**Kick-off memo: mobile pneumatic handling manipulator for bolting**

Our field crews overhaul large gearboxes and machine housings in customers' halls. They run long rows of M16 bolts with a right-angle nutrunner. At full torque it kicks the wrists, and nobody can hold it at shoulder height for a shift. We need a wheeled, hand-guided arm that floats the tool to the bolt and takes the reaction itself. We will build 20 a year for our depots.

**Tool.** Electric nutrunner, 300 Nm, 150 rpm, with a 66 mm clamping seat. Its controller (178 x 150 x 370 mm, 230 V, 1,500 W) travels with it. Rated payload is 20 kg, tool and holder included.

**Work.** The bolts are horizontal, 1.4 to 2.1 m above the floor.
- 600 mm of height without resetting anything
- The socket reaches 1.5 m beyond the cart's front at every height
- 160 degrees of swing
- At most 30 N at the hand to raise or lower the tool
- While tightening, the socket holds its place against an 80 N sideways push
- 300 bolts a day, 200 days a year, for ten years

**Safety.** If the operator lets go, or air or mains fails, the arm stays where it is. With the rated payload anywhere in the field, the restoring moment is at least 1.5 times the tipping moment.

**Site.** Dusty, oily halls with 6 bar air and 230 V, 16 A sockets. The cart is pushed by hand through 1.2 m doorways and lifted on forks 120 x 45 mm at 410 mm centres. It weighs 500 kg at most. Bearings, seals and cylinders must come from ordinary trade stock.

**Making.** We have a general fabrication and machine shop with paint and assembly. Outside firms do castings, forgings, mouldings, gears, springs, extrusions, heat treatment and plating.

# The design

## What the bolt asks of the arm

The spindle is always horizontal, so its 300 Nm reaction is a couple about a horizontal axis. Joints with vertical axes carry it in their bearings and feel none of it as turning moment. Their brakes only have to resist the 80 N sideways push. The joint along the wrist takes the full 300 Nm.

Three load cases size the arm:
- **Stretched, 20 kg:** about 1.13 kNm on the slew axis, reversing as the arm swings.
- **Forearm folded across, tightening:** about 280 Nm of weight and 300 Nm of reaction. Simply added, they twist the lift link with 580 Nm.
- **Ten years:** 300 x 200 x 10 = 600,000 bolts, so the slew parts are sized for fatigue.

## Keeping the tool level over 600 mm

| Option | At the brief's limits | Result |
|---|---|---|
| Carriage on a mast | 50 kg centred 1.4 m out puts 2.3 kN on each of two trucks 300 mm apart; at a rolling friction of 0.005 that is 23 N of the 30 N allowed, before seals | rejected |
| Single boom | the spindle tilts with the boom, 39 degrees over the travel | rejected |
| Parallelogram with an air cylinder | stays level, turns on rolling bearings | chosen |

The links are 930 mm long and 80 mm apart. They move from -11.5 to +28 degrees, which lifts the tool 930 x (0.199 + 0.467) = 620 mm. The lower link is a 90 mm square profile and carries all the twist. The upper one is a 30 x 15 mm bar that only pulls or pushes.

One travel does not cover all the bolts, so the tool also rolls about the wrist and indexes at 0 and ±90 degrees. Upright, the spindle reaches 1.68 to 2.30 m; on its side, 1.24 to 1.86 m.

## Floating, then standing still

A 100 mm bore, 200 mm stroke cylinder pushes the lower link at a lug 284 mm along it from its pivot. Its lever stays between 273 and 297 mm. The ratio of load to lever changes by only 4% over the travel. On about 640 N at the elbow, that leaves ±14 N at constant pressure. The arm should float at about 2.6 bar. A 220 mm stroke would lift the tool 60 mm more, but it is only made to order; 200 mm is a stock stroke.

A blocking valve in the cylinder's port locks the lift. Slew, elbow and swivel have disc brakes, closed by air and a spring together. A spring alone at the elbow would need 100 Nm / (2 x 0.4 x 0.113 m) = 1,110 N, more than its 50 mm cylinder's rated 1,030 N could open. The price is weaker holding without air.

| Joint | Needs | Has |
|---|---|---|
| Slew | 80 N x 2.45 m = 196 Nm | about 300 Nm |
| Lift | about 640 Nm at 20 kg | 1,050 Nm rated |
| Elbow | 80 N x 1.25 m = 100 Nm | about 115 Nm |
| Swivel | 80 N x 0.68 m = 54 Nm | about 70 Nm |
| Roll | 300 Nm | 20 mm index bolt: 14 kN, 45 MPa in shear and 135 in bending, far below a hardened pin's yield |

Brake values are rated air plus spring, less what bends the disc over to its fixed pad, on two faces, at a friction of 0.4. Disc springs press a friction ring on the roll joint with 2,150 N, which their nut sets by drawing the seven of them to a height of 17.9 mm. That gives 2,150 x 0.4 x 0.036 = 31 Nm, 1.5 times the 20.5 Nm of tool unbalance, so the tool stays put while the bolt is out; 1,600 N would hold 23 Nm, only 12% more than the unbalance. A little oil on the ring could still let the tool swing down on a hand, since at a friction of 0.1 it would hold only 8 Nm. The ring must be sealed against oil, and this need is missed: only 3 mm of the wrist block's face lie outside the ring, too little for the lip of a stock seal, so room for one has to be worked out. The hold must then be tried with the seal oiled.

## The slew axis and the tool cable

The cable has to cross the slew without winding round the column. The spindle is therefore hollow: a 28 mm bore passes the 24 mm sleeve and its 26 mm plug. Its axis stands 72 mm behind the column's centre, so the cable drops out behind the rear wall through a notch.

The spindle's weakest section is the undercut by the lower bearing, 49.4 mm outside and 28 mm inside. There 1.13 kNm gives 107 MPa, reversing, and 135 with the 300 Nm reaction simply added, against an endurance of about 170. Two opposed 30210 tapered roller bearings carry the head. The overhang gathers load at the column's two rear corners, so the top seam is welded through, ground there and crack-tested.

The elbow turns on two 30207 bearings. Its spindle sees 580 Nm at most on 34.4 mm, or 145 MPa, also under the 170 of the same steel at the slew.

## Twist through the lift pivots

Each lower pivot has two sealed 22205 spherical roller bearings, 53 mm apart between centres: 580 Nm / 0.053 m = 11 kN each, against a static rating of 44 kN. A welded fork at each end of the link grips the 25 mm pin. The fork is too stiff to be drawn shut by its screws, so it is made 1 mm wider than the profile and shimmed.

## Standing up inside a 1.2 m doorway

The deck is 1,000 mm square. Moving the wheels out could gain at most 75 mm a side and would leave no room to steer. Outriggers would have to be set at every stop, in the operator's way. Two 25 mm ballast plates, 72 kg in all, lie at the front towards the far side, against the arm at the near rear.

## Materials and processes for 20 a year

Twenty a year carries no moulds or patterns, so shapes are cut from sheet, bar, tube or profile.

| Pieces | Material | Process and what it asks |
|---|---|---|
| Platform, column tube and flange, cylinder bracket, covers, the head's foot and ribs | S235 | laser, fold, saw, weld; pads tapped after welding |
| Column's top plate, housings and webs of head and knuckle, link forks, swivel housing, tool holder | S355 | laser-cut and turned blanks, welded; seats bored or reamed afterwards |
| Slew and elbow spindles, roll shaft | 42CrMo4 | turned, seats ground |
| Pins, spacers, brake pistons | C45 | turned; pins ground |
| Link and forearm | 6063-T6 | T-slot profile, sawn |
| Wrist block; wrist fork plates | 7075-T6 | milled; laser-cut and bored |
| Brake and trunnion blocks, tool clamp | 6061-T6 | milled from both sides |
| Brake discs | stainless 420 | laser-cut, ground flat |
| Trunnion bushes | phosphor bronze | turned |
| Shims | stainless 304 | laser-cut |

Bought: cylinders, valves, regulators, bearings, castors, floor lock, index bolts, enclosure, nutrunner and controller.

## Air, cables and stopping

A coiled hose brings air to a cabinet that turns with the head. The tool cable runs over the arm, down the slew spindle and back to the controller, with its spare length in a box at the push handle.

The valves are powered only while the grip is held and both pressures are right. At 20 Nm the controller drops them, waits 0.2 s and tightens. A burst valve guards the lift's tube.

## Assembly and service

1. Weld, machine and paint the platform, column, head and knuckle.
2. Fit castors, handle and column, then the slew spindle, bearings and head.
3. Hang the cylinder. Tighten its trunnion blocks only once the clevis is pinned, so they align themselves.
4. Fit the links and knuckle, then forearm, wrist and brakes; set the pad gaps with a feeler gauge.
5. Clamp the tool, hang the cabinet and controller, pipe and wire, then raise the pressure until the arm floats.

Worn linings are taken up by a screw at the slew and by shims at elbow and wrist.

## Check against the brief

| Target | Verdict |
|---|---|
| 300 Nm, 150 rpm, 20 kg | met by calculation |
| Bolts at 1.4 to 2.1 m | met: 1.24 to 2.30 m in two tool positions |
| 600 mm without resetting | met: 620 mm |
| 1.5 m beyond the cart | met: 1.74 m past the foot guards with the lift at its top |
| 160 degrees of swing | met: 178 |
| 30 N at the hand | to be tested: 14 N of unbalance plus friction |
| 80 N sideways | brakes: met by calculation with dry discs, about 90 N at the elbow, the weakest; the cart's grip on the floor is to be tested |
| Ten years' duty | to be tested; the column's top seam is the critical place, and the stress at its rear corners must be worked out first |
| Stays put on any failure | missed while the tool is being rolled, as oil on the friction ring could let it swing; otherwise to be tested |
| Tipping factor 1.5 | missed: about 1.9 with the tool idle, but not shown to hold with the reaction counted in |
| 1.2 m doorway | met: 1.06 m over pedals and axle bolts, arm locked ahead and castors in line |
| Forks 120 x 45 at 410 mm | met: pockets 132 x 62 mm inside |
| 500 kg | to be checked once the added ballast is worked out: 380 kg allotted, nearer 435 kg with the steel as sized, which leaves 65 kg for it |
| Pushed by hand | to be tested |
| Dust and oil | missed: the friction ring has no seal and the brake discs no covers, though the elbow needs a friction of 0.35 to hold 80 N; pivot bearings are sealed |
| 6 bar; 230 V, 16 A | met: 10 A fuse |
| Trade-stock bearings, seals, cylinders | met for those drawn: the lift cylinder too has a stock stroke, 200 mm; the friction ring's seal is still to be found |

Weak spots, all of them open:
- The 300 Nm reaction can add to the tipping moment and may bring the factor under 1.5, so this need counts as missed. It is the first thing to test. Ballast must be added until the factor stays at 1.5 with the reaction counted in; how much, and where, has to be worked out over the whole field, as plates at the front do little against tipping forwards, and it makes the cart heavier to push.
- Without air, the springs hold only about 75, 23 and 27 Nm at slew, elbow and swivel. Two transport locks, at slew and elbow, must be let in before the cart moves. The elbow's 23 Nm is 18 N at the socket, so the buyer must say what push the arm has to withstand without air; more takes a stronger spring, and for the full 80 N also a larger cylinder to open it.
- Rolling the tool takes both hands, at up to about 70 N each. The brief limits only raising and lowering, so the crews must be asked; if it is too much, the tool has to be balanced nearer the roll axis.

Open points, not yet in the model that follows:
- Added ballast, the friction ring's seal and covers for the brake discs: all hold up its release.

design.py (build123d, millimetres) builds the pieces and their assembly, and ends with product, the parts list, where each made piece names the folder of its shop programs. Its other words: bodies: what moves as one, the first standing still; joins: how the copies of a body hold; joints: a tree, each at 0 in the pose drawn; stops: copies that meet at the end of a range; loops: pins that close a linkage; rolls: how it runs on the floor; springs: their two ends; cables: drawn only; order: each copy with the way it comes from, and how far; show: about six seconds of the product at work; along: threaded on before the wire is fixed; yearly: how many are made in a year; spec: the ratings, loads, sizes and flows of such a product; drives: what moves each axis; tools: tool points with their payload; tolerances: datums, sizes and fits that matter, by piece. Part 1 of 5:

FILE: design.py
"""Mobile pneumatic handling manipulator with a right-angle nutrunner: cart, column, slewing head, parallelogram lift arm, elbow and wrist."""

import math
from contextlib import contextmanager

from build123d import *


# ---------------------------------------------------------------- axes and links
slew_offset = 72  # slew axis behind the column's centre
shoulder_z = 1340
pivot_offset = 132  # from a vertical axis to its link pivots
link_length = 930
link_spacing = 80  # upper over lower pivot
forearm_rise = 99  # forearm's centre line over the lower elbow pivot
forearm_length = 575
wrist_drop = 12.5  # roll axis under the forearm's centre line
tool_reach = 398  # from the wrist's swivel axis to the tool's body
spindle_rise = 440

slew_angle, lift_angle, elbow_angle, swivel_angle = 12, 10, -52, 8
slew_range, elbow_limit, swivel_limit = (-33, 145), 120, 90  # from straight ahead

clearance = {5: 5.5, 6: 6.6, 8: 9, 10: 11, 12: 13.5}  # ISO 273 medium holes
counterbore, sunk = {6: 11, 8: 15}, {6: 7.5, 8: 10}
pitch, fine_pitch = {5: 0.8, 6: 1, 8: 1.25, 10: 1.5, 12: 1.75}, 1.5
lead_in, m8_washer_t = 0.5, 1.6
shim_l, shim_t = 72, 0.5  # their thickness is picked for a push fit between a welded fork and its profile
seat_grip, pin_play = 0.02, 0.01  # N7 in housings, g5 under clamped inner rings
bend_k = 0.38
dowel_d, dowel_l = 8, 24  # ISO 8734 m6
dowel_tight, dowel_slip = dowel_d - 0.02, dowel_d + 0.03  # P7 where it stays, F7 in the piece that comes off
cap_dowel_d, cross_dowel_l = 6, 35
thick_shim_t = 1  # as drawn; the fitter picks from steps of 0.1
undercut, cone_chamfer = (1.6, 0.3, 4), 1.5  # DIN 509 E 1.6 x 0.3: radius, depth and width, and the bearing's chamfer that clears it
plunger_d, plunger_l, plunger_pin, plunger_stroke, jam_nut_t = 16, 26, 10, 12, 8  # the transport locks are index plungers M16 x 1.5
gland_hole = 16.2

# ---------------------------------------------------------------- platform
deck, deck_top, deck_under, deck_t = 1000, 315, 250, 6
skirt_t, rib_t = 6, 8
skirt_h = deck_top - deck_t - deck_under
column_pad, column_pad_t, column_pad_hole = 330, 16, 200
long_rib_y, cross_rib_x = 367, column_pad / 2  # inner faces
castor_pad_l, castor_pad_t = 138, 12
ballast_l, ballast_w, ballast_t, ballast_y = 590, 310, 25, 70  # two plates at the front on the far side, against the arm at the near rear
pocket_w, pocket_h, pocket_wall, pocket_r, pocket_xs = 140, 70, 4, 9, (-235, 175)
lock_x, lock_y, lock_pad, lock_pad_t, lock_screws, lock_lift = 182, -400, (110, 110), 12, (80, 80), 25
castor_x, castor_y, castor_trail = 425, 445, 60
castor_plate, castor_plate_t, castor_screws = (135, 110), 4, (105, 75)  # standard castor top plate
wheel_d, wheel_w, fork_in, fork_out = 200, 75, 84, 94
guard_l, guard_t, guard_low, guard_h, guard_ear, guard_top = 206, 3, 12, 42, 74, 120

handle_x, handle_w, handle_base_t = (208, 500), 304, 6
handle_rows, handle_row, handle_pad, handle_pad_t = (224, 480), [(0, -141), (0, 141), (-6, 0)], (-18, 12, 310), 12  # tapped pads under the deck
handle_screws = [(row + x, y) for row, count in zip(handle_rows, (3, 2)) for x, y in handle_row[:count]]
post, post_wall, post_r, post_y, post_x, post_lean = 35, 3, 4, 112.5, 236, 30
bar_d, bar_wall, bar_l, bar_z, grip_l = 22, 2.5, 616, 1045, 118
box_t, box_back, box_h, box_front, box_sill = 3, 470, 392, 313, 20
box_window, box_window_sill = (348, 417), 47
lip_h = 60
inlet_tab, inlet_tab_t, inlet_x, inlet_y = (46, 18, 62), 4, 526, 40  # for the air
mains_box, mains_depth, mains_wall, mains_y, mains_z = 90, 60, 3, 15, 430  # terminal box inside the cable box, on its back
mains_screws, mains_earth, mains_gland_z, mains_lid_screws = [(0, -30), (0, 30)], (28, 0), 40, 74  # about the inlet
cord_d, cord_gland_x, cord_clip = 7, 440, (24, 860)  # where the mains cord passes the cable box's side, and its clip's y and z on the column
handle_floor = deck_top + handle_base_t
post_l = (bar_z - handle_floor) / math.cos(math.radians(post_lean))
bar_x = post_x + post_l * math.sin(math.radians(post_lean))

# ---------------------------------------------------------------- column and slew joint
flange_d, flange_t, flange_pcd = 320, 20, 270
column, column_wall, column_r, column_top, top_plate_t, top_plate_w = 120, 8, 12, 1170, 20, 128  # EN 10210 tube
column_l = column_top - top_plate_t - deck_top - flange_t
cable_notch, column_holder_z, rating_plate, rating_plate_z = (60, 20), 1020, (60, 116), 934  # the notch's diameter, and its centre under the tube's end
housing_d = 114  # slew and elbow housings
bearing_30210, bearing_30207 = (50, 90, 21.75), (35, 72, 18.25)  # ISO 355
bearing_22205, bearing_6206, bearing_6006 = (25, 52, 23), (30, 62, 16), (30, 55, 13)  # ISO 15; the 22205 is a sealed spherical roller bearing, C0 44 kN
slew_spigot, slew_flange_t, slew_pcd, slew_bore, slew_neck = 35, 14, 76, 28, 45  # the bore passes the tool cable's plug
slew_bearing_zs, slew_seal_z = (42, 164), 28  # over the column's top
head_z, head_top = 3, 205
cap_t, cap_top, cap_pcd, slew_disc_pcd = 12, 255, 102, 61
disc_t, wrist_disc_t = 3, 2  # thin enough to spring over to the fixed pad
slew_disc_r, slew_disc_gap, slew_disc_notch = 180, 62, 62
lining_d, lining_t, pad_gap, fixed_pad_gap, piston_bore = 36, 3, 0.5, 0.2, 36.1  # both gaps are set with a feeler gauge, by shims or the pad screw
pad_screw_d, pad_screw_l, pad_screw_head, pad_screw_out, pad_screw_slot = 16, 38, 5, 1.5, 3  # M16 x 1.5; it carries the slew brake's fixed lining
slew_lock_at, slew_lock_ear, slew_lock_hole = (-100, 80), 17, 11  # locks the arm straight ahead
bumper_d, bumper_core, bumper_h, bumper_y, bumper_ear = 55, 25, 14, 78, 16
slew_block_z, slew_block_w, slew_block_h, slew_block_y = cap_top + disc_t + 6, 96, 48, (-32, 185)
slew_brake_y, slew_cross_zs, slew_cross_hole = 105, (9, 37), 8.4
slew_dowel_z = sum(slew_cross_zs) / 2
slew_jaw_w, slew_jaw_t, slew_jaw_y, slew_jaw_land = 50, 25, 82, 12
slew_back_t, slew_lid_t = 25, 8
slew_back_screws = [(x, z) for x in (-30, 30) for z in (12, 36)]
duct_w, duct_d, duct_wall, duct_screws, grommet_d = 80, 50, 4, [(-30, -12), (30, -12)], 32
# compact cylinders, ISO 21287: square, length, screw pitch, screw, rod, rod thread, the rod's protrusion WH
slew_brake, elbow_brake, wrist_brake = (96, 74, 72, 8, 20, 12, 10), (66, 55, 46.5, 6, 16, 10, 8), (54, 55, 38, 6, 12, 8, 7)
brake_port, fitting_l, port_d = 7.5, 16, 9.7  # G1/8
# springs that close the brakes without air: wire, outside, active coils, free and fitted length
slew_spring, arm_spring = (5, 34, 2.5, 40, 30), (3.5, 28, 2.5, 32, 22)  # 1,040 and 420 N

# ---------------------------------------------------------------- head and lift cylinder
web_t, web_top, web_margin = 25, 112, 54
cross_tube_d, cross_tube_l, pivot_span, pivot_shoulder, pivot_collar = 85, 86, 30, 45, 33
gusset_t, gusset_z = 8, 17
foot_z, foot_t, foot_x, foot_w = 1185, 10, (-212, -62), 144
foot_screws = [(x, y) for x in (-178, -138, -82) for y in (-58, 58)]
head_rib_h, head_rib_w, side_rib_h, side_rib_x = 105, 124, 92, -112
rear_arm_x, rear_arm_h, rear_arm_t, rear_arm_z, rear_arm_screws = 200, 46, 12, 1330, (95, 161)
bracket_t, bracket_x, bracket_w, bracket_front_t, cheek_t = 12, (-280, -68), 184, 10, 25
bracket_under = foot_z - bracket_t
trunnion_x, trunnion_z, trunnion_d, trunnion_w = -354, 1082, 25, 132  # ISO 15552 MT5, 100 bore: pins 25 x 25
block_x, block_h, block_t, block_screw_z = (-392, -326), 80, 25, 27
cylinder_sq, cylinder_bore, cylinder_rod, cylinder_stroke, cylinder_cap, cylinder_screws = 110, 100, 25, 200, 38, 89  # ISO 15552
cylinder_face, piston_l, rod_out, rod_nut_t, trunnion_sunk = -19, 58, 32, 10, 14  # the rod's shoulder stands WH = 51 from the cap's face
cushion_y = 26  # the cushioning screws beside the ports
clevis_l, clevis_nose = 80, 25  # ISO 8140, M20 x 1.5
port_elbow_out, port_elbow_l, burst_valve_l, holding_valve_l = 17, 22, 40, 60  # they lie along the barrel, clear of the column
barrel_l = cylinder_stroke + piston_l + 4
lug_x, lug_z, lug_t, lug_r, lug_base = -284, -87, 20, 21, 66
lug_plate, lug_plate_t, lug_screws = (120, 80), 10, 96
trunnion_bush, trunnion_land, trunnion_mouth = (25.05, 32), 8, 25.7  # bore and outside; the bore is crowned, and bears on a land in its middle
lug_bush = (20, 23)  # ISO 3547

# ---------------------------------------------------------------- lift links
link, slot_pitch, link_ends = 90, 45, (105, 89)
fork_half, bridge_h, bridge_t = link / 2 + shim_t, 80, 20  # a bridge joins each pair of end plates to a fork, and butts on the profile's end
slot_w, slot_lip, slot_depth = 10, 6, 12.5  # 10 mm T-slot
end_plate_t = 10
shoulder_plate_l, shoulder_plate_r, shoulder_screws = 200, 42, (125, 178)
elbow_plate_l, elbow_plate_r, elbow_screws = 170, 30, (100, 152)
washer_t, shoulder_washer_d, elbow_washer_d = 5, 52, 40
tie_h, tie_t, tie_eye_d, tie_eye_l, tie_lip, tie_spacer_t, tie_washer_t = 30, 15, 64, 30, 2.5, 4, 4  # the upper link lies behind the webs
tie_y = web_t / 2 + tie_spacer_t + bearing_22205[2] / 2
tie_head, tie_groove = (34, 3), (55, 2.15)  # the pin's head, and the groove for a DIN 472 circlip 52 x 2
pin_tap = 10, 20  # thread and depth
cover_t, cover_top, cover_low, cover_ends, cover_gap, cover_seam = 2, 115, 6, (90, 61), 3, 90
cover_screws = [-222 - 126 * k for k in range(5)]
link_clips, link_holder_x = (-545, -775), -662

# ---------------------------------------------------------------- elbow and forearm (heights from the forearm's centre line)
forearm, forearm_x = 60, (-523, 43)
seat_t, saddle_x, saddle_t, saddle_top, saddle_tab = 15, -61, 10, 36, (-108, 28)
saddle_screws, seat_screws, spindle_screws, seat_countersink = (-42, 13), (-40, 0, 29), 28, 18
elbow_stop_d, elbow_stop_l, elbow_stop_r, elbow_stop_plate = 25, 25, 5, 2
elbow_flange_d, elbow_flange_t = 110, 11
knuckle_top, knuckle_low = -57, -155
elbow_bearing_zs, elbow_seal_z = (-67, -124), -65  # the bearings' upper faces and the seal's lower face
elbow_disc_r, elbow_disc_pcd = 140, 94
elbow_brake_x, mount, mount_t, mount_screws = -113, (78, 66), 25, 30
elbow_block_x, elbow_block_w, elbow_leg, elbow_leg_t, elbow_jaw_x, elbow_jaw_t = (-165, -70), 72, 22, 9, -92, 12
elbow_jaw_screws = (-24, 0, 24)
elbow_lock_x, elbow_lock_y, elbow_lock_boss, elbow_lock_angles = -161, 51, 28, (-115, 0, 115)  # locks the forearm straight or folded
valve_x, valve_screws, valve_h = -316, 44, 42
holder_xs, holder_rise, holder_foot = (-322, -5), 24, 18

# ---------------------------------------------------------------- wrist
swivel_d, swivel_z, swivel_span, swivel_vent = 96, (-37, 29), 32, 6
swivel_cheek_x, swivel_cheek_h, swivel_cheek_t, swivel_screws = -454, 52, 10, (-506, -476)
strap_t, strap_play, socket_half = 6, thick_shim_t, forearm / 2 + shim_t  # close the cheeks to a socket round the forearm
strap_front = forearm_x[0] + 2  # leaves the fork 10 degrees for the swivel's buffers to give
groove_r, groove_w, groove_depth, buffer_t, buffer_arc = 39.5, 10, 10.5, 8, 35  # a dowel in this groove meets a rubber buffer at each end of the swivel
wrist_brake_r, wrist_disc_r, wrist_disc_pcd, wrist_guide_h = 88, 110, 64, 39
anvil_x, anvil_w, anvil_h, anvil_screws = (-519, -425), 40, 28.3, (-457, -436)
cradle_t, cradle_floor_t, cradle_floor_z, cradle_x, cradle_tab, cradle_top = 6, 8, -170, (-522, -400), (-422, -346), 14
cradle_screws = (-410, -362)
wrist_block, wrist_block_x, fork_t, fork_front = 88, (-222, -74), 12, -196
fork_screws = [(x, y) for x in (-180, -110) for y in (-30, 30)]
fork_dowels = [(-185, 0), (-100, 0)]
swivel_cap_d, swivel_cap_t, swivel_cap_pcd = 70, 14, 54
roll_d, roll_flange_d, roll_flange_x, roll_screws, roll_spigot = 44, 82, (-238, -225), 46, 20
roll_bore, roll_bush, roll_dowels = 45, (55, 60, 20), [(-32, 0), (32, 0)]  # the bush is ISO 3547
roll_step_x, roll_room = -167, 57  # where the shaft's thick end stops, and the bore round it
drag_ring, drag_wear = (roll_flange_d, 62, wrist_block_x[0] - roll_flange_x[1]), 1.5  # as the ring wears, the shaft may move back so far
disc_spring, disc_springs = (56, 28.5, 1.5, 2.56), 7  # DIN 2093 C 56: outside, bore, thickness and fitted height, 3.45 when free; stacked in series
spring_room, spring_seat_t, drag_nut = (64, 14), 4.5, (28, 42, 7)  # the recess for the springs, and the nut that sets them, DIN 70852 M28 x 1.5
index_x, index_d, index_depth, index_body, index_boss = -184, 20, 12, (31, 35), (-162, 64)  # the bolt's sleeve, and the x and y to which its boss reaches
stop_box_x, stop_box, far_screws = -120, (40, 68, 32), 56  # the stop button's box, and the pitch of its and the index bolt's screws
cotter_x, cotter_z, cotter_bore, cotter_proud = -153, 28, 20, 4
boss_x, boss_z, boss_d = -155, -20, 36
stop_r = 50
roll_limit = 135 - 2 * math.degrees(math.asin(dowel_d / 2 / stop_r))
shield_t, shield_h, shield_x, shield_tail, shield_angle = 4, 77, (-285, -184), 55, 20
shield_foot_x, shield_flange = (-196, -98), 16
holder_base_t, holder_base_w, holder_t, holder_low = 12, 80, 20, -45
holder_front, holder_tongue, holder_neck = -352, (-325, -303), 49
tongue_relief = 10  # a round groove at the tongue's root, under the clamp seat
clamp_z, clamp_h, clamp_w, clamp_bore, clamp_ear, clamp_gap, clamp_screw_y, clamp_screw_zs = 157, 40, 96, 66, 12, 0.5, 40, (10, 30)
clamp_crown = clamp_bore / 2 + 10
rest_d, rest_t, rest_z, motor_d = 56, 21.2, 11, 62
jaw_t, jaw_nose, jaw_h = 10, 8, 36  # two jaws hold the motor sideways, and with the clamp take its reaction
handle_ring_z, side_handle_y = 217, -68

# ---------------------------------------------------------------- cabinet and controller (they turn with the head)
cabinet_x, cabinet_y, cabinet_z, cabinet_wall = (-345, -35), (150, 330), (740, 1165), 1.5
rail_t, rail_h, rail_zs, rail_screws, rail_earth_x = 8, 35, (760, 1143), (-315, -65), -110
upright, upright_wall, upright_r, upright_x = 50, 3, 6, -245
upright_l = bracket_under - cabinet_z[0] + 10
panel_t, panel = 8, (272, 410)
# what stands on the panel: x, z and screw pitch
balance_at, regulator_at, solenoid_at, pilot_at, terminals_at = (-120, 1040, 70), (-120, 900, 60), (-250, 900, 60), (-92, 800, 60), (-215, 810, 110)
supply_switch_at, balance_switch_at = (-285, 1040, 50), (-215, 1040, 50)
service_y, service_z, service_screws = 245, 900, 50
gland_xs, vent_x, vent_d, gland_y = (-320, -240, -205, -170, -135, -280), -85, 32, 205
controller_x, controller_y, controller_z = (142, 320), (60, 210), (925, 1295)
sleeve_d, coil_r, coil_pitch = 24, 25, 18  # tool cable in its sleeve, and the coiled air hose
hanger_t, hanger_x, hanger_drop = 6, (80, 230), 150
controller_screws = [(x, z) for x in (160, 214) for z in (1170, 1260)]

# ---------------------------------------------------------------- frames
UP, DOWN, RIGHT, LEFT, FAR, NEAR = (0, 0, 1), (0, 0, -1), (1, 0, 0), (-1, 0, 0), (0, 1, 0), (0, -1, 0)
SIDES, ZERO = (-1, 1), (0, 0, 0)
link_run, link_rise = link_length * math.cos(math.radians(lift_angle)), link_length * math.sin(math.radians(lift_angle))
CART = Location()
SLEW = Location((slew_offset, 0, column_top))
HEAD = Location((slew_offset, 0, 0), (0, 0, slew_angle))
LINK = HEAD * Location((-pivot_offset, 0, shoulder_z), (0, lift_angle, 0))
TIE = HEAD * Location((-pivot_offset, 0, shoulder_z + link_spacing), (0, lift_angle, 0))
KNUCKLE = HEAD * Location((-2 * pivot_offset - link_run, 0, shoulder_z + link_rise))
FOREARM = KNUCKLE * Location((0, 0, forearm_rise), (0, 0, elbow_angle))
WRIST = FOREARM * Location((-forearm_length, 0, -wrist_drop), (0, 0, swivel_angle))
TOOL = WRIST * Location((-tool_reach, 0, 0))
clevis_at = (HEAD.inverse() * LINK * Location((lug_x, 0, lug_z))).position - Vector(trunnion_x, 0, trunnion_z)
CYLINDER = HEAD * Location((trunnion_x, 0, trunnion_z), (0, math.degrees(math.atan2(clevis_at.X, clevis_at.Z)), 0))
extension = clevis_at.length - rod_out - rod_nut_t - clevis_l


def lift_at(stroke):
    """The link's angle from level with the rod this far out: the triangle of pivot, trunnion and clevis."""
    trunnion, lug, length = Vector(-trunnion_x - pivot_offset, trunnion_z - shoulder_z), Vector(-lug_x, lug_z), rod_out + rod_nut_t + clevis_l + stroke
    opening = math.acos((trunnion.length ** 2 + lug.length ** 2 - length ** 2) / (2 * trunnion.length * lug.length))
    return math.degrees(math.atan2(trunnion.Y, trunnion.X) + opening - math.atan2(lug.Y, lug.X))


lift_range = lift_at(0.5), lift_at(cylinder_stroke - 0.5)  # the cylinder's cushioned ends are the stops


# ================================================================ features
def outline(*corners):
    """A face through corners (x, y), or (x, y, radius) where they are rounded."""
    points, ends = [Vector(c[0], c[1]) for c in corners], []
    with BuildSketch() as sketch:
        with BuildLine():
            for k, corner in enumerate(corners):
                here = points[k]
                if len(corner) == 2:
                    ends.append((here, here))
                    continue
                back, on = (points[k - 1] - here).normalized(), (points[(k + 1) % len(points)] - here).normalized()
                half = math.acos(back.dot(on)) / 2
                leg = corner[2] / math.tan(half)
                ends.append((here + back * leg, here + on * leg))
                ThreePointArc(ends[-1][0], here + (back + on).normalized() * (corner[2] / math.sin(half) - corner[2]), ends[-1][1])
            for (_, a), (b, _) in zip(ends, ends[1:] + ends[:1]):
                if (b - a).length > 1e-6:
                    Line(a, b)
        make_face()
    return sketch.sketch


def rectangle(x0, x1, y0, y1, r=0):
    return outline(*[(x, y, r) if r else (x, y) for x, y in ((x0, y0), (x1, y0), (x1, y1), (x0, y1))])


def centred(w, h, r=0):
    return rectangle(-w / 2, w / 2, -h / 2, h / 2, r)


def eye(r, x, half):
    """The two corners of a round end about the origin, whose flanks run on to (x, half) and (x, -half)."""
    flank = math.atan2(half, abs(x)) - math.asin(r / math.hypot(x, half))
    tip, y = -math.copysign(r, x), r * math.tan(math.pi / 4 - flank / 2)
    return [(tip, y, r), (tip, -y, r)]


def grid(w, h, x=0, y=0):
    return [(x + i * w / 2, y + j * h / 2) for i in SIDES for j in SIDES]


def polar(r, angle):
    return r * math.cos(math.radians(angle)), r * math.sin(math.radians(angle))


def circle_of(pcd, count, start=0):
    return [polar(pcd / 2, start + 360 * k / count) for k in range(count)]


def pad(face, height, z=0, mode=Mode.ADD):
    extrude(face.moved(Location((0, 0, z))), height, UP, mode=mode)


def side_pad(face, y0, y1, mode=Mode.ADD):
    """Extrudes a face drawn in x and z from y0 to y1."""
    extrude(Plane.XZ.offset(-y0) * face, y1 - y0, FAR, mode=mode)


def brick(x0, x1, y0, y1, z0, z1, r=0, mode=Mode.ADD):
    pad(rectangle(x0, x1, y0, y1, r), z1 - z0, z0, mode)


def boss(start, way, d, length, mode=Mode.ADD):
    with Locations(Plane(start, z_dir=way)):
        Cylinder(d / 2, length, align=(Align.CENTER, Align.CENTER, Align.MIN), mode=mode)


def hole(start, way, d, depth):
    boss(start, way, d, depth, Mode.SUBTRACT)


def through(d, points=((0, 0),)):
    with Locations(*points):
        Hole(d / 2, deck)


def hexagon(across, height, z=0, mode=Mode.ADD):
    pad(outline(*circle_of(across / math.cos(math.pi / 6), 6)), height, z, mode)


def spun(*corners, on=Plane.XY, mode=Mode.ADD):
    """Revolves a half section (r, z) about the plane's normal."""
    revolve(on * (Plane.XZ * outline(*corners)), Axis(on.origin, on.z_dir), mode=mode)


def seat(start, way, d, depth, mouths=2):
    """A bore that fits, with a lead-in at one mouth or both."""
    r = d / 2
    far = [(r, depth - lead_in), (r + lead_in, depth)] if mouths == 2 else [(r, depth)]
    spun((0, 0), (r + lead_in, 0), (r, lead_in), *far, (0, depth), on=Plane(start, z_dir=way), mode=Mode.SUBTRACT)


def contour(z, steps, bore=False):
    """One side of a turned section as (r, z), from steps (diameter, up to z), with a lead-in on every edge. A step (d, z, d at its end) is a cone."""
    points, sign = [], 1 if bore else -1
    for k, (d, top, *cone) in enumerate(steps):
        before = steps[k - 1][-1 if len(steps[k - 1]) == 3 else 0] if k else None
        after = steps[k + 1][0] if k + 1 < len(steps) else None
        proud = lambda other: d and not cone and (other is None or sign * (other - d) >= 2 * lead_in)
        land = lambda other: other / 2 if other and abs(other - d) < 2.1 * lead_in else d / 2 + sign * lead_in
        points += [(land(before), z), (d / 2, z + lead_in)] if proud(before) else [(d / 2, z)]
        points += [(d / 2, top - lead_in), (land(after), top)] if proud(after) else [((cone or [d])[0] / 2, top)]
        z = top
    return [p for k, p in enumerate(points) if not k or p != points[k - 1]]


def shoulder_root(d, z, way, depth):
    """The rounded corner of a shoulder at z, from the shoulder on along the diameter d, which runs up (1) or down (-1) and is undercut so deep."""
    radius, _, width = undercut
    run_out = [(d / 2 - depth, z + way * (width - depth / math.tan(math.radians(15)))), (d / 2, z + way * width)] if depth else []
    return [(d / 2 - depth, z, radius), *run_out]


def turned(section, roots=()):
    """section: the lowest z, the outside's steps and the bore's steps."""
    z, outside, inside = section
    corners = {(d / 2, level): shoulder_root(d, level, way, depth)[::way] for d, level, way, depth in roots}
    spun(*[p for corner in contour(z, outside) for p in corners.get(corner, [corner])], *reversed(contour(z, inside or [(0, outside[-1][1])], bore=True)))


def ring_section(d, bore, length):
    return 0, [(d, length)], [(bore, length)]


def allowance(t, angle=90):
    """Flat length of a bend whose inside radius is the sheet's thickness."""
    return math.radians(abs(angle)) * t * (1 + bend_k)


def folded(flat, t, bends):
    """Folds a flat blank along lines (x, angle); the part round x = 0 stays flat."""
    strip = lambda a, b: [Solid.extrude(f, (0, 0, t)) for f in (flat & Face.make_rect(abs(b - a), 4000).moved(Location(((a + b) / 2, 0, 0)))).faces()]
    for side in SIDES:
        frame, start = Location(), 0
        for x, angle in sorted((b for b in bends if b[0] * side > 0), key=lambda b: abs(b[0])):
            zone = allowance(t, angle)
            root = x - side * zone / 2
            add([frame * s for s in strip(start, root)])
            axis = Axis((root, 0, 2 * t if angle > 0 else -t), (0, -side * math.copysign(1, angle), 0))
            for solid in strip(x - 0.01, x + 0.01):
                span = solid.bounding_box()
                cut = Face(Wire.make_polygon([(root, span.min.Y, 0), (root, span.max.Y, 0), (root, span.max.Y, t), (root, span.min.Y, t)]))
                add(frame * Solid.revolve(cut, abs(angle), axis))
            swing = Location(axis.position) * Location((0, 0, 0), axis.direction, abs(angle)) * Location(-axis.position)
            frame, start = frame * swing * Location((-side * zone, 0, 0)), root + side * zone
        add([frame * s for s in strip(start, side * 2000)])


def blank(face, *cutouts):
    """A flat blank less its windows (faces) and holes (d, x, y)."""
    with BuildSketch() as sketch:
        add(face)
        for cut in cutouts:
            if isinstance(cut, tuple):
                with Locations(cut[1:]):
                    Circle(cut[0] / 2, mode=Mode.SUBTRACT)
            else:
                add(cut, mode=Mode.SUBTRACT)
    return sketch.sketch


def mirrored(half):
    """An outline from its right half."""
    return [*half, *[(-c[0], *c[1:]) for c in reversed(half)]]


def box_tube(w, h, wall, r, length):
    pad(centred(w, h, r), length)
    pad(centred(w - 2 * wall, h - 2 * wall, max(r - wall, 0)), length, mode=Mode.SUBTRACT)


# ================================================================ platform
def make_deck_plate():
    with BuildPart() as part:
        pad(centred(deck, deck, 1), deck_t)
        through(clearance[12], circle_of(flange_pcd, 6))
        through(clearance[8], handle_screws)
    return part.part


def make_strip(length, t):
    with BuildPart() as part:
        pad(rectangle(-length / 2, length / 2, 0, skirt_h), t)
    return part.part


def make_side_skirt():
    return make_strip(deck, skirt_t)


def make_end_skirt():
    return make_strip(deck - 2 * skirt_t, skirt_t)


def make_long_rib():
    return make_strip(deck - 2 * skirt_t, rib_t)


def make_cross_rib():
    return make_strip(2 * long_rib_y, rib_t)


def make_column_pad():
    with BuildPart() as part:
        pad(centred(column_pad, column_pad, 15), column_pad_t)
        through(column_pad_hole)
        through(12, circle_of(flange_pcd, 6))
    return part.part


def make_handle_pad():
    with BuildPart() as part:
        pad(rectangle(*handle_pad[:2], -handle_pad[2] / 2, handle_pad[2] / 2, 4), handle_pad_t)
        through(8, handle_row)
    return part.part


def make_castor_pad():
    with BuildPart() as part:
        pad(rectangle(-castor_pad_l / 2, castor_pad_l / 2, long_rib_y + rib_t - castor_y, deck / 2 - skirt_t - castor_y), castor_pad_t)
        through(10, grid(*castor_screws))
    return part.part


def make_ballast():
    with BuildPart() as part:
        pad(centred(ballast_w, ballast_l, 20), ballast_t)
    return part.part


def make_fork_pocket():
    with BuildPart() as part:
        box_tube(pocket_w, pocket_h, pocket_wall, pocket_r, deck)
    return part.part


def make_inlet_tab():
    _, y0, y1 = inlet_tab
    with BuildPart() as part:
        pad(outline((deck / 2, y0), (deck / 2 + inlet_tab[0], y0, 10), (deck / 2 + inlet_tab[0], y1, 10), (deck / 2, y1)), inlet_tab_t)
        through(gland_hole, [(inlet_x, inlet_y)])
    return part.part


def make_lock_pad():
    with BuildPart() as part:
        pad(centred(*lock_pad, 6), lock_pad_t)
        through(8, grid(*lock_screws))
    return part.part


guard_bends = [(guard_l / 2 - 2 * guard_t + allowance(guard_t) / 2, 90)]


def foot_guard_flat():
    """One side with its ear, and one end; two of them are welded to a ring."""
    end, low, band, top = guard_bends[0][0] + allowance(guard_t) / 2 + fork_out - guard_t, guard_low - wheel_d / 2, guard_low + guard_h - wheel_d / 2, guard_top - wheel_d / 2
    ear = mirrored([(guard_ear / 2, band, 3), (guard_ear / 2, top, 4)])
    return blank(outline((-guard_l / 2, low), (end, low), (end, band), *ear, (-guard_l / 2, band)), (13, 0, 0))


def make_foot_guard():
    with BuildPart() as part:
        folded(foot_guard_flat(), guard_t, guard_bends)
    return part.part


def make_handle_base():
    with BuildPart() as part:
        pad(rectangle(*handle_x, -handle_w / 2, handle_w / 2, 5), handle_base_t)
        through(clearance[8], handle_screws)
    return part.part


def make_handle_post():
    """Mitred at the foot, notched for the bar at the top."""
    with BuildPart() as part:
        pad(centred(post, post, post_r), post_l + post, -post)
        pad(centred(post - 2 * post_wall, post - 2 * post_wall, post_r - post_wall), post_l + post, -post, Mode.SUBTRACT)
        split(bisect_by=Plane((0, 0, 0), z_dir=(-math.sin(math.radians(post_lean)), 0, math.cos(math.radians(post_lean)))))
        hole((0, -post, post_l), FAR, bar_d, 2 * post)
    return part.part


def make_handle_bar():
    with BuildPart() as part:
        boss((0, 0, 0), UP, bar_d, bar_l)
        through(bar_d - 2 * bar_wall)
    return part.part


box_bends = [(side * (post_y + post / 2 - 2 * box_t + allowance(box_t) / 2), 90) for side in SIDES]


def cable_box_flat():
    """The back, and two sides whose top edges follow the posts."""
    lean, root = math.radians(post_lean), box_bends[1][0] + allowance(box_t) / 2
    foot = post_x + post / 2 / math.cos(lean)
    across = lambda x: root + box_back - 2 * box_t - x
    under_post = lambda x: (x - foot) / math.tan(lean)
    shoulder, inner = under_post(box_back - 2 * box_t), post_y - post / 2 - 1
    half = [(across(foot), 0), (across(foot + box_sill * math.tan(lean)), box_sill), (across(box_front), box_sill), (across(box_front), under_post(box_front)),
            (root, shoulder), (inner, shoulder), (inner, box_h, 4)]
    window = [(across(x), z, 4) for x, z in ((box_window[0], box_window_sill), (box_window[1], box_window_sill), *[(x, under_post(x) - box_sill) for x in box_window[::-1]])]
    level = mains_z - handle_floor
    mains = [(gland_hole, -mains_y, level), (gland_hole, across(cord_gland_x), level), *[(clearance[6], -mains_y - x, level - y) for x, y in (*mains_screws, mains_earth)]]
    return blank(outline(*mirrored(half)), *[outline(*[(side * x, z, r) for x, z, r in window]) for side in SIDES], *mains)


def make_cable_box():
    with BuildPart() as part:
        folded(cable_box_flat(), box_t, box_bends)
    return part.part


def make_box_lip():
    with BuildPart() as part:
        pad(rectangle(post / 2 - post_y, post_y - post / 2, 0, lip_h), box_t)
    return part.part


# ================================================================ column and slew joint
def make_column_flange():
    with BuildPart() as part:
        boss((0, 0, 0), UP, flange_d, flange_t)
        through(clearance[12], circle_of(flange_pcd, 6))
        through(90)  # vent
    return part.part


def make_column():  # its top end is bevelled 45 degrees to a 1.5 mm land for the weld, and drawn as filled by it
    with BuildPart() as part:
        box_tube(column, column, column_wall, column_r, column_l)
        hole((column / 2, 0, column_l - cable_notch[1]), LEFT, cable_notch[0], column_wall)  # lets the tool cable and its plug out under the slew spindle
        hole((column / 2, 0, column_holder_z - holder_foot - deck_top - flange_t), LEFT, 6, column_wall)
        hole((column / 2, cord_clip[0], cord_clip[1] - deck_top - flange_t), LEFT, 6, column_wall)
    return part.part


bumper_spots = [tuple(Vector(bracket_x[1] + bumper_d / 2, -side * bumper_y).rotate(Axis.Z, limit))[:2] for side, limit in zip(SIDES, slew_range)]


def make_column_top():
    """An ear on the far side carries the two bumpers that the cylinder bracket meets at the ends of the slew, and another the transport lock."""
    half, ear, front = top_plate_w / 2, bumper_ear, -slew_offset - top_plate_w / 2
    (x0, y0), (x1, y1) = bumper_spots
    (lock_at, lock_out), r = slew_lock_at, slew_lock_ear
    with BuildPart() as part:
        pad(outline((front, -half, 16), (half, -half, half), (half, y1 - ear, 10), (x1 + ear, y1 - ear, ear), (x1 + ear, y1 + ear, ear), (x0 + ear, y0 + ear, ear), (x0 - ear, y0 + ear, ear),
                    (x0 - ear, half, 6), (lock_at + r, half, 6), (lock_at + r, lock_out + r, r), (lock_at - r, lock_out + r, r), (lock_at - r, half, 3), (front, half, 16)), top_plate_t)
        through(12, bumper_spots)
        through(plunger_d, [slew_lock_at])
        seat(ZERO, UP, slew_spigot, top_plate_t)
        through(8, circle_of(slew_pcd, 6, 30))
    return part.part


slew_nut_z = slew_bearing_zs[1] + bearing_30210[2]
slew_thread = (slew_nut_z - 2, slew_nut_z + 14)  # M50 x 1.5
slew_spindle_section = (-8, [(slew_spigot - 0.04, 0), (96, slew_flange_t), (60, slew_bearing_zs[0]), (bearing_30210[0] - pin_play, slew_thread[1]), (slew_neck - 0.04, slew_block_z + slew_block_h - 2)],
                        [(slew_bore, slew_block_z + slew_block_h - 2)])
slew_spindle_roots = [(bearing_30210[0] - pin_play, slew_bearing_zs[0], 1, undercut[1]), (60, slew_flange_t, 1, 0)]
# Dowels carry the slew brake's 372 Nm, without help from the screws: 3.6 kN each between housing and cap, 6.1 kN between cap and disc, 8.3 kN between caliper and spindle
cap_dowels, disc_dowels, disc_dowel_in = circle_of(cap_pcd, 2, 90), circle_of(slew_disc_pcd, 2, 90), 19
cap_dowel_tight, cap_dowel_slip = cap_dowel_d - dowel_d + dowel_tight, cap_dowel_d - dowel_d + dowel_slip


def make_slew_spindle():  # hollow for the tool cable
    """Under the lower bearing, the rated load reverses 107 MPa as it slews; the undercut endures 170."""
    with BuildPart() as part:
        turned(slew_spindle_section, slew_spindle_roots)
        through(clearance[8], circle_of(slew_pcd, 6, 30))
        hole((slew_neck / 2, 0, slew_block_z + slew_dowel_z), LEFT, dowel_tight, slew_neck)
        for side in SIDES:
            for z in slew_cross_zs:
                hole((side * slew_neck / 2, 0, slew_block_z + z), (-side, 0, 0), 8, slew_neck / 2)
    return part.part


head_seat, elbow_seat, tie_seat, roll_seat = (size[1] - seat_grip for size in (bearing_30210, bearing_30207, bearing_22205, bearing_6006))
pivot_seat, swivel_seat = (size[1] - seat_grip / 2 for size in (bearing_22205, bearing_6206))  # K7
pin_d = bearing_22205[0] - pin_play
tie_pin_seat = pin_d - 0.03  # S7
head_housing_section = (head_z, [(housing_d, head_top)], [(100, slew_seal_z - 3), (head_seat, slew_bearing_zs[0] + bearing_30210[2]), (80, slew_bearing_zs[1]), (head_seat, head_top)])


def make_head_housing():
    with BuildPart() as part:
        turned(head_housing_section)
        for x, y in circle_of(cap_pcd, 4, 45):
            hole((x, y, head_top), DOWN, 6, 13)
        for x, y in cap_dowels:
            hole((x, y, head_top), DOWN, cap_dowel_tight, dowel_l - cap_t + 1)
    return part.part


def web_bores():
    through(cross_tube_d + 0.3)
    hole((0, link_spacing, web_t), DOWN, tie_head[0] + 0.4, tie_head[1])  # the tie pin's head lies flush, and its seam is filled and painted
    seat((0, link_spacing, web_t - tie_head[1]), DOWN, tie_pin_seat, web_t - tie_head[1], 1)


def make_head_web():
    """Drawn about the lower pivot."""
    rear, low, crown = pivot_offset - housing_d / 2, foot_z + foot_t - shoulder_z, web_top - link_spacing
    with BuildPart() as part:
        pad(outline((rear, low), (rear, 30), (crown, 50, 10), (crown, web_top, crown), (-crown, web_top, crown), (-crown, 70, 20), (-web_margin, 30, 20), (-web_margin, low)), web_t)
        web_bores()
    return part.part


cross_tube_section = (-cross_tube_l / 2, [(cross_tube_d, cross_tube_l / 2)], [(pivot_seat, -pivot_span / 2), (pivot_shoulder, pivot_span / 2), (pivot_seat, cross_tube_l / 2)])


def make_cross_tube():
    with BuildPart() as part:
        turned(cross_tube_section)
    return part.part


def make_pivot_gusset():
    """Lies between a vertical housing, its web and the cross tube."""
    tube = pivot_offset - math.sqrt((cross_tube_d / 2) ** 2 - gusset_z ** 2)
    with BuildPart() as part:
        pad(outline((25, web_t / 2), (tube, web_t / 2), (tube, cross_tube_l / 2 - 2), (25, housing_d / 2 - 2)), gusset_t)
        through(housing_d)
    return part.part


def make_head_foot():
    with BuildPart() as part:
        pad(rectangle(*foot_x, -foot_w / 2, foot_w / 2, 6), foot_t)
        through(clearance[8], foot_screws)
    return part.part


def make_front_rib():
    with BuildPart() as part:
        pad(outline(*mirrored([(head_rib_w / 2, 0), (head_rib_w / 2, 6), (web_t / 2 - 4, head_rib_h)])), gusset_t)
    return part.part


def make_side_rib():
    with BuildPart() as part:
        pad(outline((web_t / 2, 0), (head_rib_w / 2, 0), (head_rib_w / 2, 6), (web_t / 2 + 12, side_rib_h), (web_t / 2, side_rib_h)), gusset_t)
    return part.part


def make_rear_arm():
    half = rear_arm_h / 2
    with BuildPart() as part:
        pad(outline((housing_d / 2, -half), (rear_arm_x, -half, 12), (rear_arm_x, half, 12), (housing_d / 2, half)), rear_arm_t)
        through(clearance[8], [(x, 0) for x in rear_arm_screws])
    return part.part


slew_cap_section = (head_top - 3, [(bearing_30210[1] - 0.1, head_top), (housing_d, head_top + cap_t), (76, cap_top)], [(slew_neck + 1, cap_top)])


def make_slew_cap():
    with BuildPart() as part:
        turned(slew_cap_section)
        through(clearance[6], circle_of(cap_pcd, 4, 45))
        for x, y in circle_of(slew_disc_pcd, 6):
            hole((x, y, cap_top), DOWN, 6, 13)
        through(cap_dowel_slip, cap_dowels)
        for x, y in disc_dowels:
            hole((x, y, cap_top), DOWN, dowel_tight, disc_dowel_in + 1)
    return part.part


def make_slew_disc():
    with BuildPart() as part:
        boss((0, 0, 0), UP, 2 * slew_disc_r, disc_t)
        brick(-2 * slew_disc_r, -slew_disc_notch, -slew_disc_gap, slew_disc_gap, 0, disc_t, 10, Mode.SUBTRACT)  # room for the links
        through(slew_neck + 1)
        through(clearance[6], circle_of(slew_disc_pcd, 6))
        through(dowel_slip, disc_dowels)
    return part.part


def make_slew_brake_block():
    with BuildPart() as part:
        brick(-slew_block_w / 2, slew_block_w / 2, *slew_block_y, 0, slew_block_h)
        seat(ZERO, UP, slew_neck, slew_block_h)
        seat((0, slew_brake_y, 0), UP, piston_bore, slew_block_h)
        for x, y in grid(slew_brake[2], slew_brake[2], 0, slew_brake_y):
            hole((x, y, slew_block_h), DOWN, 8, 23)
        for x, y in duct_screws:
            hole((x, y, slew_block_h), DOWN, 6, 12)
        for side in SIDES:
            hole((side * slew_block_w / 2, 0, slew_dowel_z), (-side, 0, 0), dowel_slip, slew_block_w / 2)
            for z in slew_cross_zs:
                hole((side * slew_block_w / 2, 0, z), (-side, 0, 0), slew_cross_hole, slew_block_w / 2)
        for x, z in slew_back_screws:
            hole((x, slew_block_y[1], z), NEAR, 8, 25)
    return part.part


slew_lining_z = cap_top - fixed_pad_gap - lining_t
slew_jaw_top = slew_lining_z - pad_screw_head - pad_screw_out
slew_lid_z = slew_block_z + slew_block_h + slew_brake[1]


def make_slew_brake_back():
    with BuildPart() as part:
        pad(rectangle(-slew_block_w / 2, slew_block_w / 2, slew_jaw_top - slew_jaw_t - slew_jaw_land - slew_block_z, slew_lid_z - slew_block_z, 4), slew_back_t)
        through(clearance[8], slew_back_screws)
    return part.part


def make_slew_brake_jaw():
    """As wide as the back at its root, and welded to it with 10 mm fillets: the cylinder's 3,940 N give 32 MPa there and 38 in the back, under the welds' fatigue limit of 52."""
    with BuildPart() as part:
        pad(outline(*mirrored([(slew_jaw_w / 2, slew_jaw_y, 15), (slew_block_w / 2, slew_block_y[1] - slew_jaw_t), (slew_block_w / 2, slew_block_y[1])])), slew_jaw_t)
        through(pad_screw_d, [(0, slew_brake_y)])
    return part.part


pad_screw_section = (-pad_screw_l, [(pad_screw_d, -4), (pad_screw_d, -3, pad_screw_d - 2), (pad_screw_d - 2, 0), (lining_d, pad_screw_head)], None)


def make_pad_screw():  # turned from below to set the fixed lining's gap and take up its wear, then locked by its nut
    with BuildPart() as part:
        turned(pad_screw_section)
        pad(centred(2 * pad_screw_d, pad_screw_slot), pad_screw_slot, -pad_screw_l, Mode.SUBTRACT)
    return part.part


def make_slew_brake_lid():
    with BuildPart() as part:
        pad(rectangle(-slew_block_w / 2 - 2, slew_block_w / 2 + 2, slew_block_y[0], slew_brake_y + slew_brake[0] / 2 + 4, 5), slew_lid_t)
        through(clearance[8], grid(slew_brake[2], slew_brake[2], 0, slew_brake_y))
        through(clearance[6], duct_screws)
        through(grommet_d)
    return part.part


def make_cable_duct():
    with BuildPart() as part:
        box_tube(duct_w, duct_d, duct_wall, 0, slew_brake[1])
    return part.part


def piston_section(cylinder, spring, length):
    """A brake piston: the stud that screws into its cylinder's rod, the neck that centres its spring, and the head."""
    stud, relief = cylinder[5], round(0.7 * pitch[cylinder[5]], 1)
    wire, outside, *_, fitted = spring
    return -12, [(stud, -3 - relief), (stud, -3, stud - 2 * relief), (stud - 2 * relief, 0), (outside - 2 * wire - 1, fitted - cylinder[6] - thick_shim_t), (lining_d, length)], None


elbow_block_top = -forearm / 2 - mount_t - elbow_brake[1]
elbow_jaw_top = knuckle_low - disc_t - fixed_pad_gap - lining_t
elbow_leg_z = elbow_jaw_top + thick_shim_t
elbow_block_low = elbow_leg_z + elbow_leg_t
wrist_disc_z = -wrist_block / 2 - fork_t - wrist_disc_t
slew_piston_l = slew_block_z + slew_block_h - slew_brake[6] - thick_shim_t - (cap_top + disc_t + pad_gap + lining_t)
elbow_piston_l = elbow_block_top - elbow_brake[6] - thick_shim_t - (knuckle_low + pad_gap + lining_t)
wrist_brake_top = cradle_floor_z + wrist_brake[1]
wrist_piston_l = wrist_disc_z - wrist_drop - pad_gap - lining_t - wrist_brake_top - wrist_brake[6] - thick_shim_t
slew_piston_section = piston_section(slew_brake, slew_spring, slew_piston_l)
elbow_piston_section = piston_section(elbow_brake, arm_spring, elbow_piston_l)
wrist_piston_section = piston_section(wrist_brake, arm_spring, wrist_piston_l)


def make_turned(section):
    with BuildPart() as part:
        turned(section)
    return part.part


def make_slew_brake_piston():
    return make_turned(slew_piston_section)


def make_elbow_brake_piston():
    return make_turned(elbow_piston_section)


def make_wrist_brake_piston():
    return make_turned(wrist_piston_section)


def make_spring(spring):
    wire, outside, *_, fitted = spring
    return make_ring(outside, outside - 2 * wire, fitted)


def make_slew_brake_spring():
    return make_spring(slew_spring)


def make_arm_brake_spring():
    return make_spring(arm_spring)


# ================================================================ cylinder bracket
def make_bracket_top():
    with BuildPart() as part:
        pad(rectangle(*bracket_x, -bracket_w / 2, bracket_w / 2, 2), bracket_t)
        through(8, foot_screws)
        through(slew_lock_hole, [slew_lock_at])
    return part.part


def make_bracket_front():
    with BuildPart() as part:
        pad(rectangle(-bracket_w / 2, bracket_w / 2, 0, bracket_under - trunnion_z - block_h / 2), bracket_front_t)
    return part.part


def make_bracket_cheek():
    """Drawn about the trunnion's axis; its tail stays clear of the column as the head turns. The noses of both cheeks are milled to one plane after welding."""
    nose, front, top, half = block_x[1] - trunnion_x, bracket_x[0] + bracket_front_t - trunnion_x, bracket_under - trunnion_z, block_h / 2
    with BuildPart() as part:
        pad(outline((nose, -half), (90, -half), (99, -2), (220, top - 8), (220, top), (front, top), (front, half), (nose, half)), cheek_t)
        for side in SIDES:
            hole((nose, side * block_screw_z, cheek_t / 2), RIGHT, 10, 20)
    return part.part


def make_trunnion_block():
    with BuildPart() as part:
        brick(block_x[0] - trunnion_x, block_x[1] - trunnion_x, -block_h / 2, block_h / 2, -block_t / 2, block_t / 2)
        seat((0, 0, -block_t / 2), UP, trunnion_bush[1], block_t)
        for side in SIDES:
            hole((block_x[0] - trunnion_x, side * block_screw_z, 0), RIGHT, clearance[10], block_x[1] - block_x[0])
    return part.part


trunnion_bush_section = (0, [(trunnion_bush[1] + 2 * seat_grip, block_t)],
                         [(trunnion_mouth, (block_t - trunnion_land) / 2, trunnion_bush[0]), (trunnion_bush[0], (block_t + trunnion_land) / 2), (trunnion_bush[0], block_t, trunnion_mouth)])


def make_trunnion_bush():
    """The pin may lie 0.5 degrees askew in it; the cylinder's full force is 12 MPa on the land."""
    return make_turned(trunnion_bush_section)


def make_cabinet_upright():
    with BuildPart() as part:
        box_tube(upright, upright, upright_wall, upright_r, upright_l)
    return part.part


def make_cabinet_rail():
    with BuildPart() as part:
        pad(rectangle(cabinet_x[0] + 2, cabinet_x[1] - 12, -rail_h / 2, rail_h / 2, 3), rail_t)
        through(8, [(x, 0) for x in rail_screws])
        through(6, [(rail_earth_x, 0)])  # earth screw
    return part.part


panel_units = (balance_at, regulator_at, solenoid_at, pilot_at, supply_switch_at, balance_switch_at, terminals_at)


def make_valve_panel():
    with BuildPart() as part:
        pad(centred(*panel, 6).moved(Location((sum(cabinet_x) / 2, sum(rail_zs) / 2 + 2))), panel_t)
        through(clearance[8], [(x, z) for x in rail_screws for z in rail_zs])
        through(5, [(x + side * span / 2, z) for x, z, span in panel_units for side in SIDES])
    return part.part


hanger_shelf = controller_y[1] - rear_arm_t / 2 - 2 * hanger_t - hanger_t
hanger_bends = [(-hanger_shelf / 2 - allowance(hanger_t) / 2, 90), (hanger_shelf / 2 + allowance(hanger_t) / 2, -90)]
hanger_z = controller_z[1] + hanger_t

def controller_hanger_flat():
    """A Z: up beside the rear arm, over the controller's top, and down its back. Drawn with the head's x along -y."""
    root = hanger_shelf / 2 + allowance(hanger_t)
    up = lambda z: -root - (z - hanger_z - 2 * hanger_t)
    down = lambda z: root + (hanger_z - hanger_t - z)
    top, end = up(rear_arm_z + rear_arm_h / 2), down(hanger_z - hanger_drop)
    corners = [(top, -hanger_x[0], 5), (top, -rear_arm_x + 8, 5), (-hanger_shelf / 2 + 10, -rear_arm_x + 8), (0, -hanger_x[1]), (end, -hanger_x[1], 5), (end, -controller_x[0], 5),
               (0, -controller_x[0]), (-hanger_shelf / 2 + 10, -hanger_x[0])]
    return blank(outline(*corners), *[(clearance[8], up(rear_arm_z), -x) for x in rear_arm_screws], *[(clearance[6], down(z), -x) for x, z in controller_screws])


def make_controller_hanger():
    with BuildPart() as part:
        folded(controller_hanger_flat(), hanger_t, hanger_bends)
    return part.part


# ================================================================ lift links
def slotted(size, offsets):
    """The outline of a square profile with T-slots at these offsets on every face."""
    slot = [(-slot_w / 2, 0), (-slot_w / 2, slot_lip), (-slot_w, slot_lip), (-slot_w, slot_lip + 3), (-6.5, slot_depth)]
    slot += [(-u, v) for u, v in reversed(slot)]
    face = [(-size / 2, -size / 2, 3)] + [(offset + u, v - size / 2) for offset in offsets for u, v in slot]
    return quartered(face)


def quartered(corners):
    return [((x, y), (-y, x), (-x, -y), (y, -x))[k] + tuple(r) for k in range(4) for x, y, *r in corners]


def corner_voids(size, void):
    a, b = size / 2 - 2.5, size / 2 - 2.5 - void
    return [[(i * x, j * y, 1) for x, y in ((a, a), (b, a), (b, b), (a, b))] for i in SIDES for j in SIDES]


link_section = slotted(link, (-slot_pitch / 2, slot_pitch / 2)), [quartered([(-29.5, -29.5, 4)]), *corner_voids(link, 7)]
forearm_section = slotted(forearm, (0,)), [quartered([(-7, -12.5, 2), (7, -12.5, 2)]), *corner_voids(forearm, 14)]
link_profile_l = link_length - sum(link_ends)


def make_profile(section, length):
    with BuildPart() as part:
        pad(blank(outline(*section[0]), *[outline(*void) for void in section[1]]), length)
    return part.part


def make_link_profile():
    return make_profile(link_section, link_profile_l)


def make_end_plate(length, r, screws):
    knee = screws[0] - 30
    with BuildPart() as part:
        pad(outline(*eye(r, knee, link / 2), (knee, -link / 2), (length, -link / 2, 4), (length, link / 2, 4), (knee, link / 2)), end_plate_t)
        seat(ZERO, UP, bearing_22205[0], end_plate_t)
        through(clearance[8], [(x, side * slot_pitch / 2) for x in screws for side in SIDES])
    return part.part


def make_shoulder_plate():
    return make_end_plate(shoulder_plate_l, shoulder_plate_r, shoulder_screws)


def make_elbow_plate():
    return make_end_plate(elbow_plate_l, elbow_plate_r, elbow_screws)


def make_fork_bridge():  # welded on the pivot's side only; the eyes are reamed from its other face, which sets the link's length
    with BuildPart() as part:
        pad(centred(2 * fork_half, bridge_h), bridge_t)
    return part.part


def make_shim(h, screws, t=shim_t):
    with BuildPart() as part:
        pad(centred(shim_l, h, 2), t)
        through(clearance[8], screws)
    return part.part


def make_fork_shim():
    span = sum(far - near for near, far in (shoulder_screws, elbow_screws)) / 2
    return make_shim(link - 6, grid(span, slot_pitch))


pin_end = fork_half + end_plate_t - 0.5
pivot_pin_section = (-pin_end, [(pin_d, pin_end)], None)
pivot_spacer_l, pivot_bore = fork_half - pivot_span / 2 - bearing_22205[2], bearing_22205[0] + 0.2
# The spacers lie in the cross tube's mouths and the sleeve in its middle, which keep them in line until the pin goes in; the spacers' cones lead the fork on
pivot_spacer_section = (0, [(pivot_collar, 1.5), (bearing_22205[1] - 0.5, pivot_spacer_l - 2), (bearing_22205[1] - 0.5, pivot_spacer_l, bearing_22205[1] - 4.5)], [(pivot_bore, pivot_spacer_l)])
pivot_sleeve_section = (0, [(pivot_collar, 5), (pivot_shoulder - 0.6, pivot_span - 5), (pivot_collar, pivot_span)], [(pivot_bore, pivot_span)])
shoulder_washer_section, elbow_washer_section = ring_section(shoulder_washer_d, clearance[10], washer_t), ring_section(elbow_washer_d, clearance[10], washer_t)


def make_pin(section):
    """A pin that is tapped at both ends."""
    with BuildPart() as part:
        turned(section)
        hole((0, 0, section[0]), UP, *pin_tap)
        hole((0, 0, section[1][-1][1]), DOWN, *pin_tap)
    return part.part


def make_pivot_pin():
    return make_pin(pivot_pin_section)


def make_pivot_spacer():
    return make_turned(pivot_spacer_section)


def make_pivot_sleeve():
    return make_turned(pivot_sleeve_section)


def make_shoulder_washer():
    return make_turned(shoulder_washer_section)


def make_elbow_washer():
    return make_turned(elbow_washer_section)


def make_lug_plate():
    with BuildPart() as part:
        pad(centred(*lug_plate, 6), lug_plate_t)
        through(clearance[8], grid(lug_screws, slot_pitch))
    return part.part


lug_h = -lug_z - link / 2 - lug_plate_t


def make_lug():
    with BuildPart() as part:
        pad(outline(*eye(lug_r, lug_h, lug_base / 2), (lug_h, -lug_base / 2), (lug_h, lug_base / 2)), lug_t)
        seat(ZERO, UP, lug_bush[1], lug_t)
    return part.part


def make_tie_bar():
    with BuildPart() as part:
        pad(rectangle(0, link_length, -tie_h / 2, tie_h / 2), tie_t)
        through(tie_eye_d, [(0, 0), (link_length, 0)])
    return part.part


tie_eye_section = (0, [(tie_eye_d, tie_eye_l)], [(pivot_shoulder, tie_lip), (tie_seat, tie_eye_l)])
tie_groove_z = tie_lip + bearing_22205[2]
tie_pin_section = (-web_t, [(tie_head[0], tie_head[1] - web_t), (pin_d, tie_spacer_t + bearing_22205[2] - 0.5)], None)
tie_spacer_section, tie_washer_section = ring_section(pivot_collar, pivot_bore, tie_spacer_t), ring_section(pivot_collar, clearance[10], tie_washer_t)


def make_tie_eye():  # its bearing lies between a lip and a circlip
    with BuildPart() as part:
        turned(tie_eye_section)
        hole((0, 0, tie_groove_z), UP, *tie_groove)
    return part.part


def make_tie_pin():  # goes through the web; its screw clamps web, spacer and inner ring against its head
    with BuildPart() as part:
        turned(tie_pin_section)
        hole((0, 0, tie_pin_section[1][-1][1]), DOWN, *pin_tap)
    return part.part


def make_tie_spacer():
    return make_turned(tie_spacer_section)


def make_tie_washer():
    return make_turned(tie_washer_section)


cover_bends = [(side * (link / 2 - cover_t + allowance(cover_t) / 2), 90) for side in SIDES]
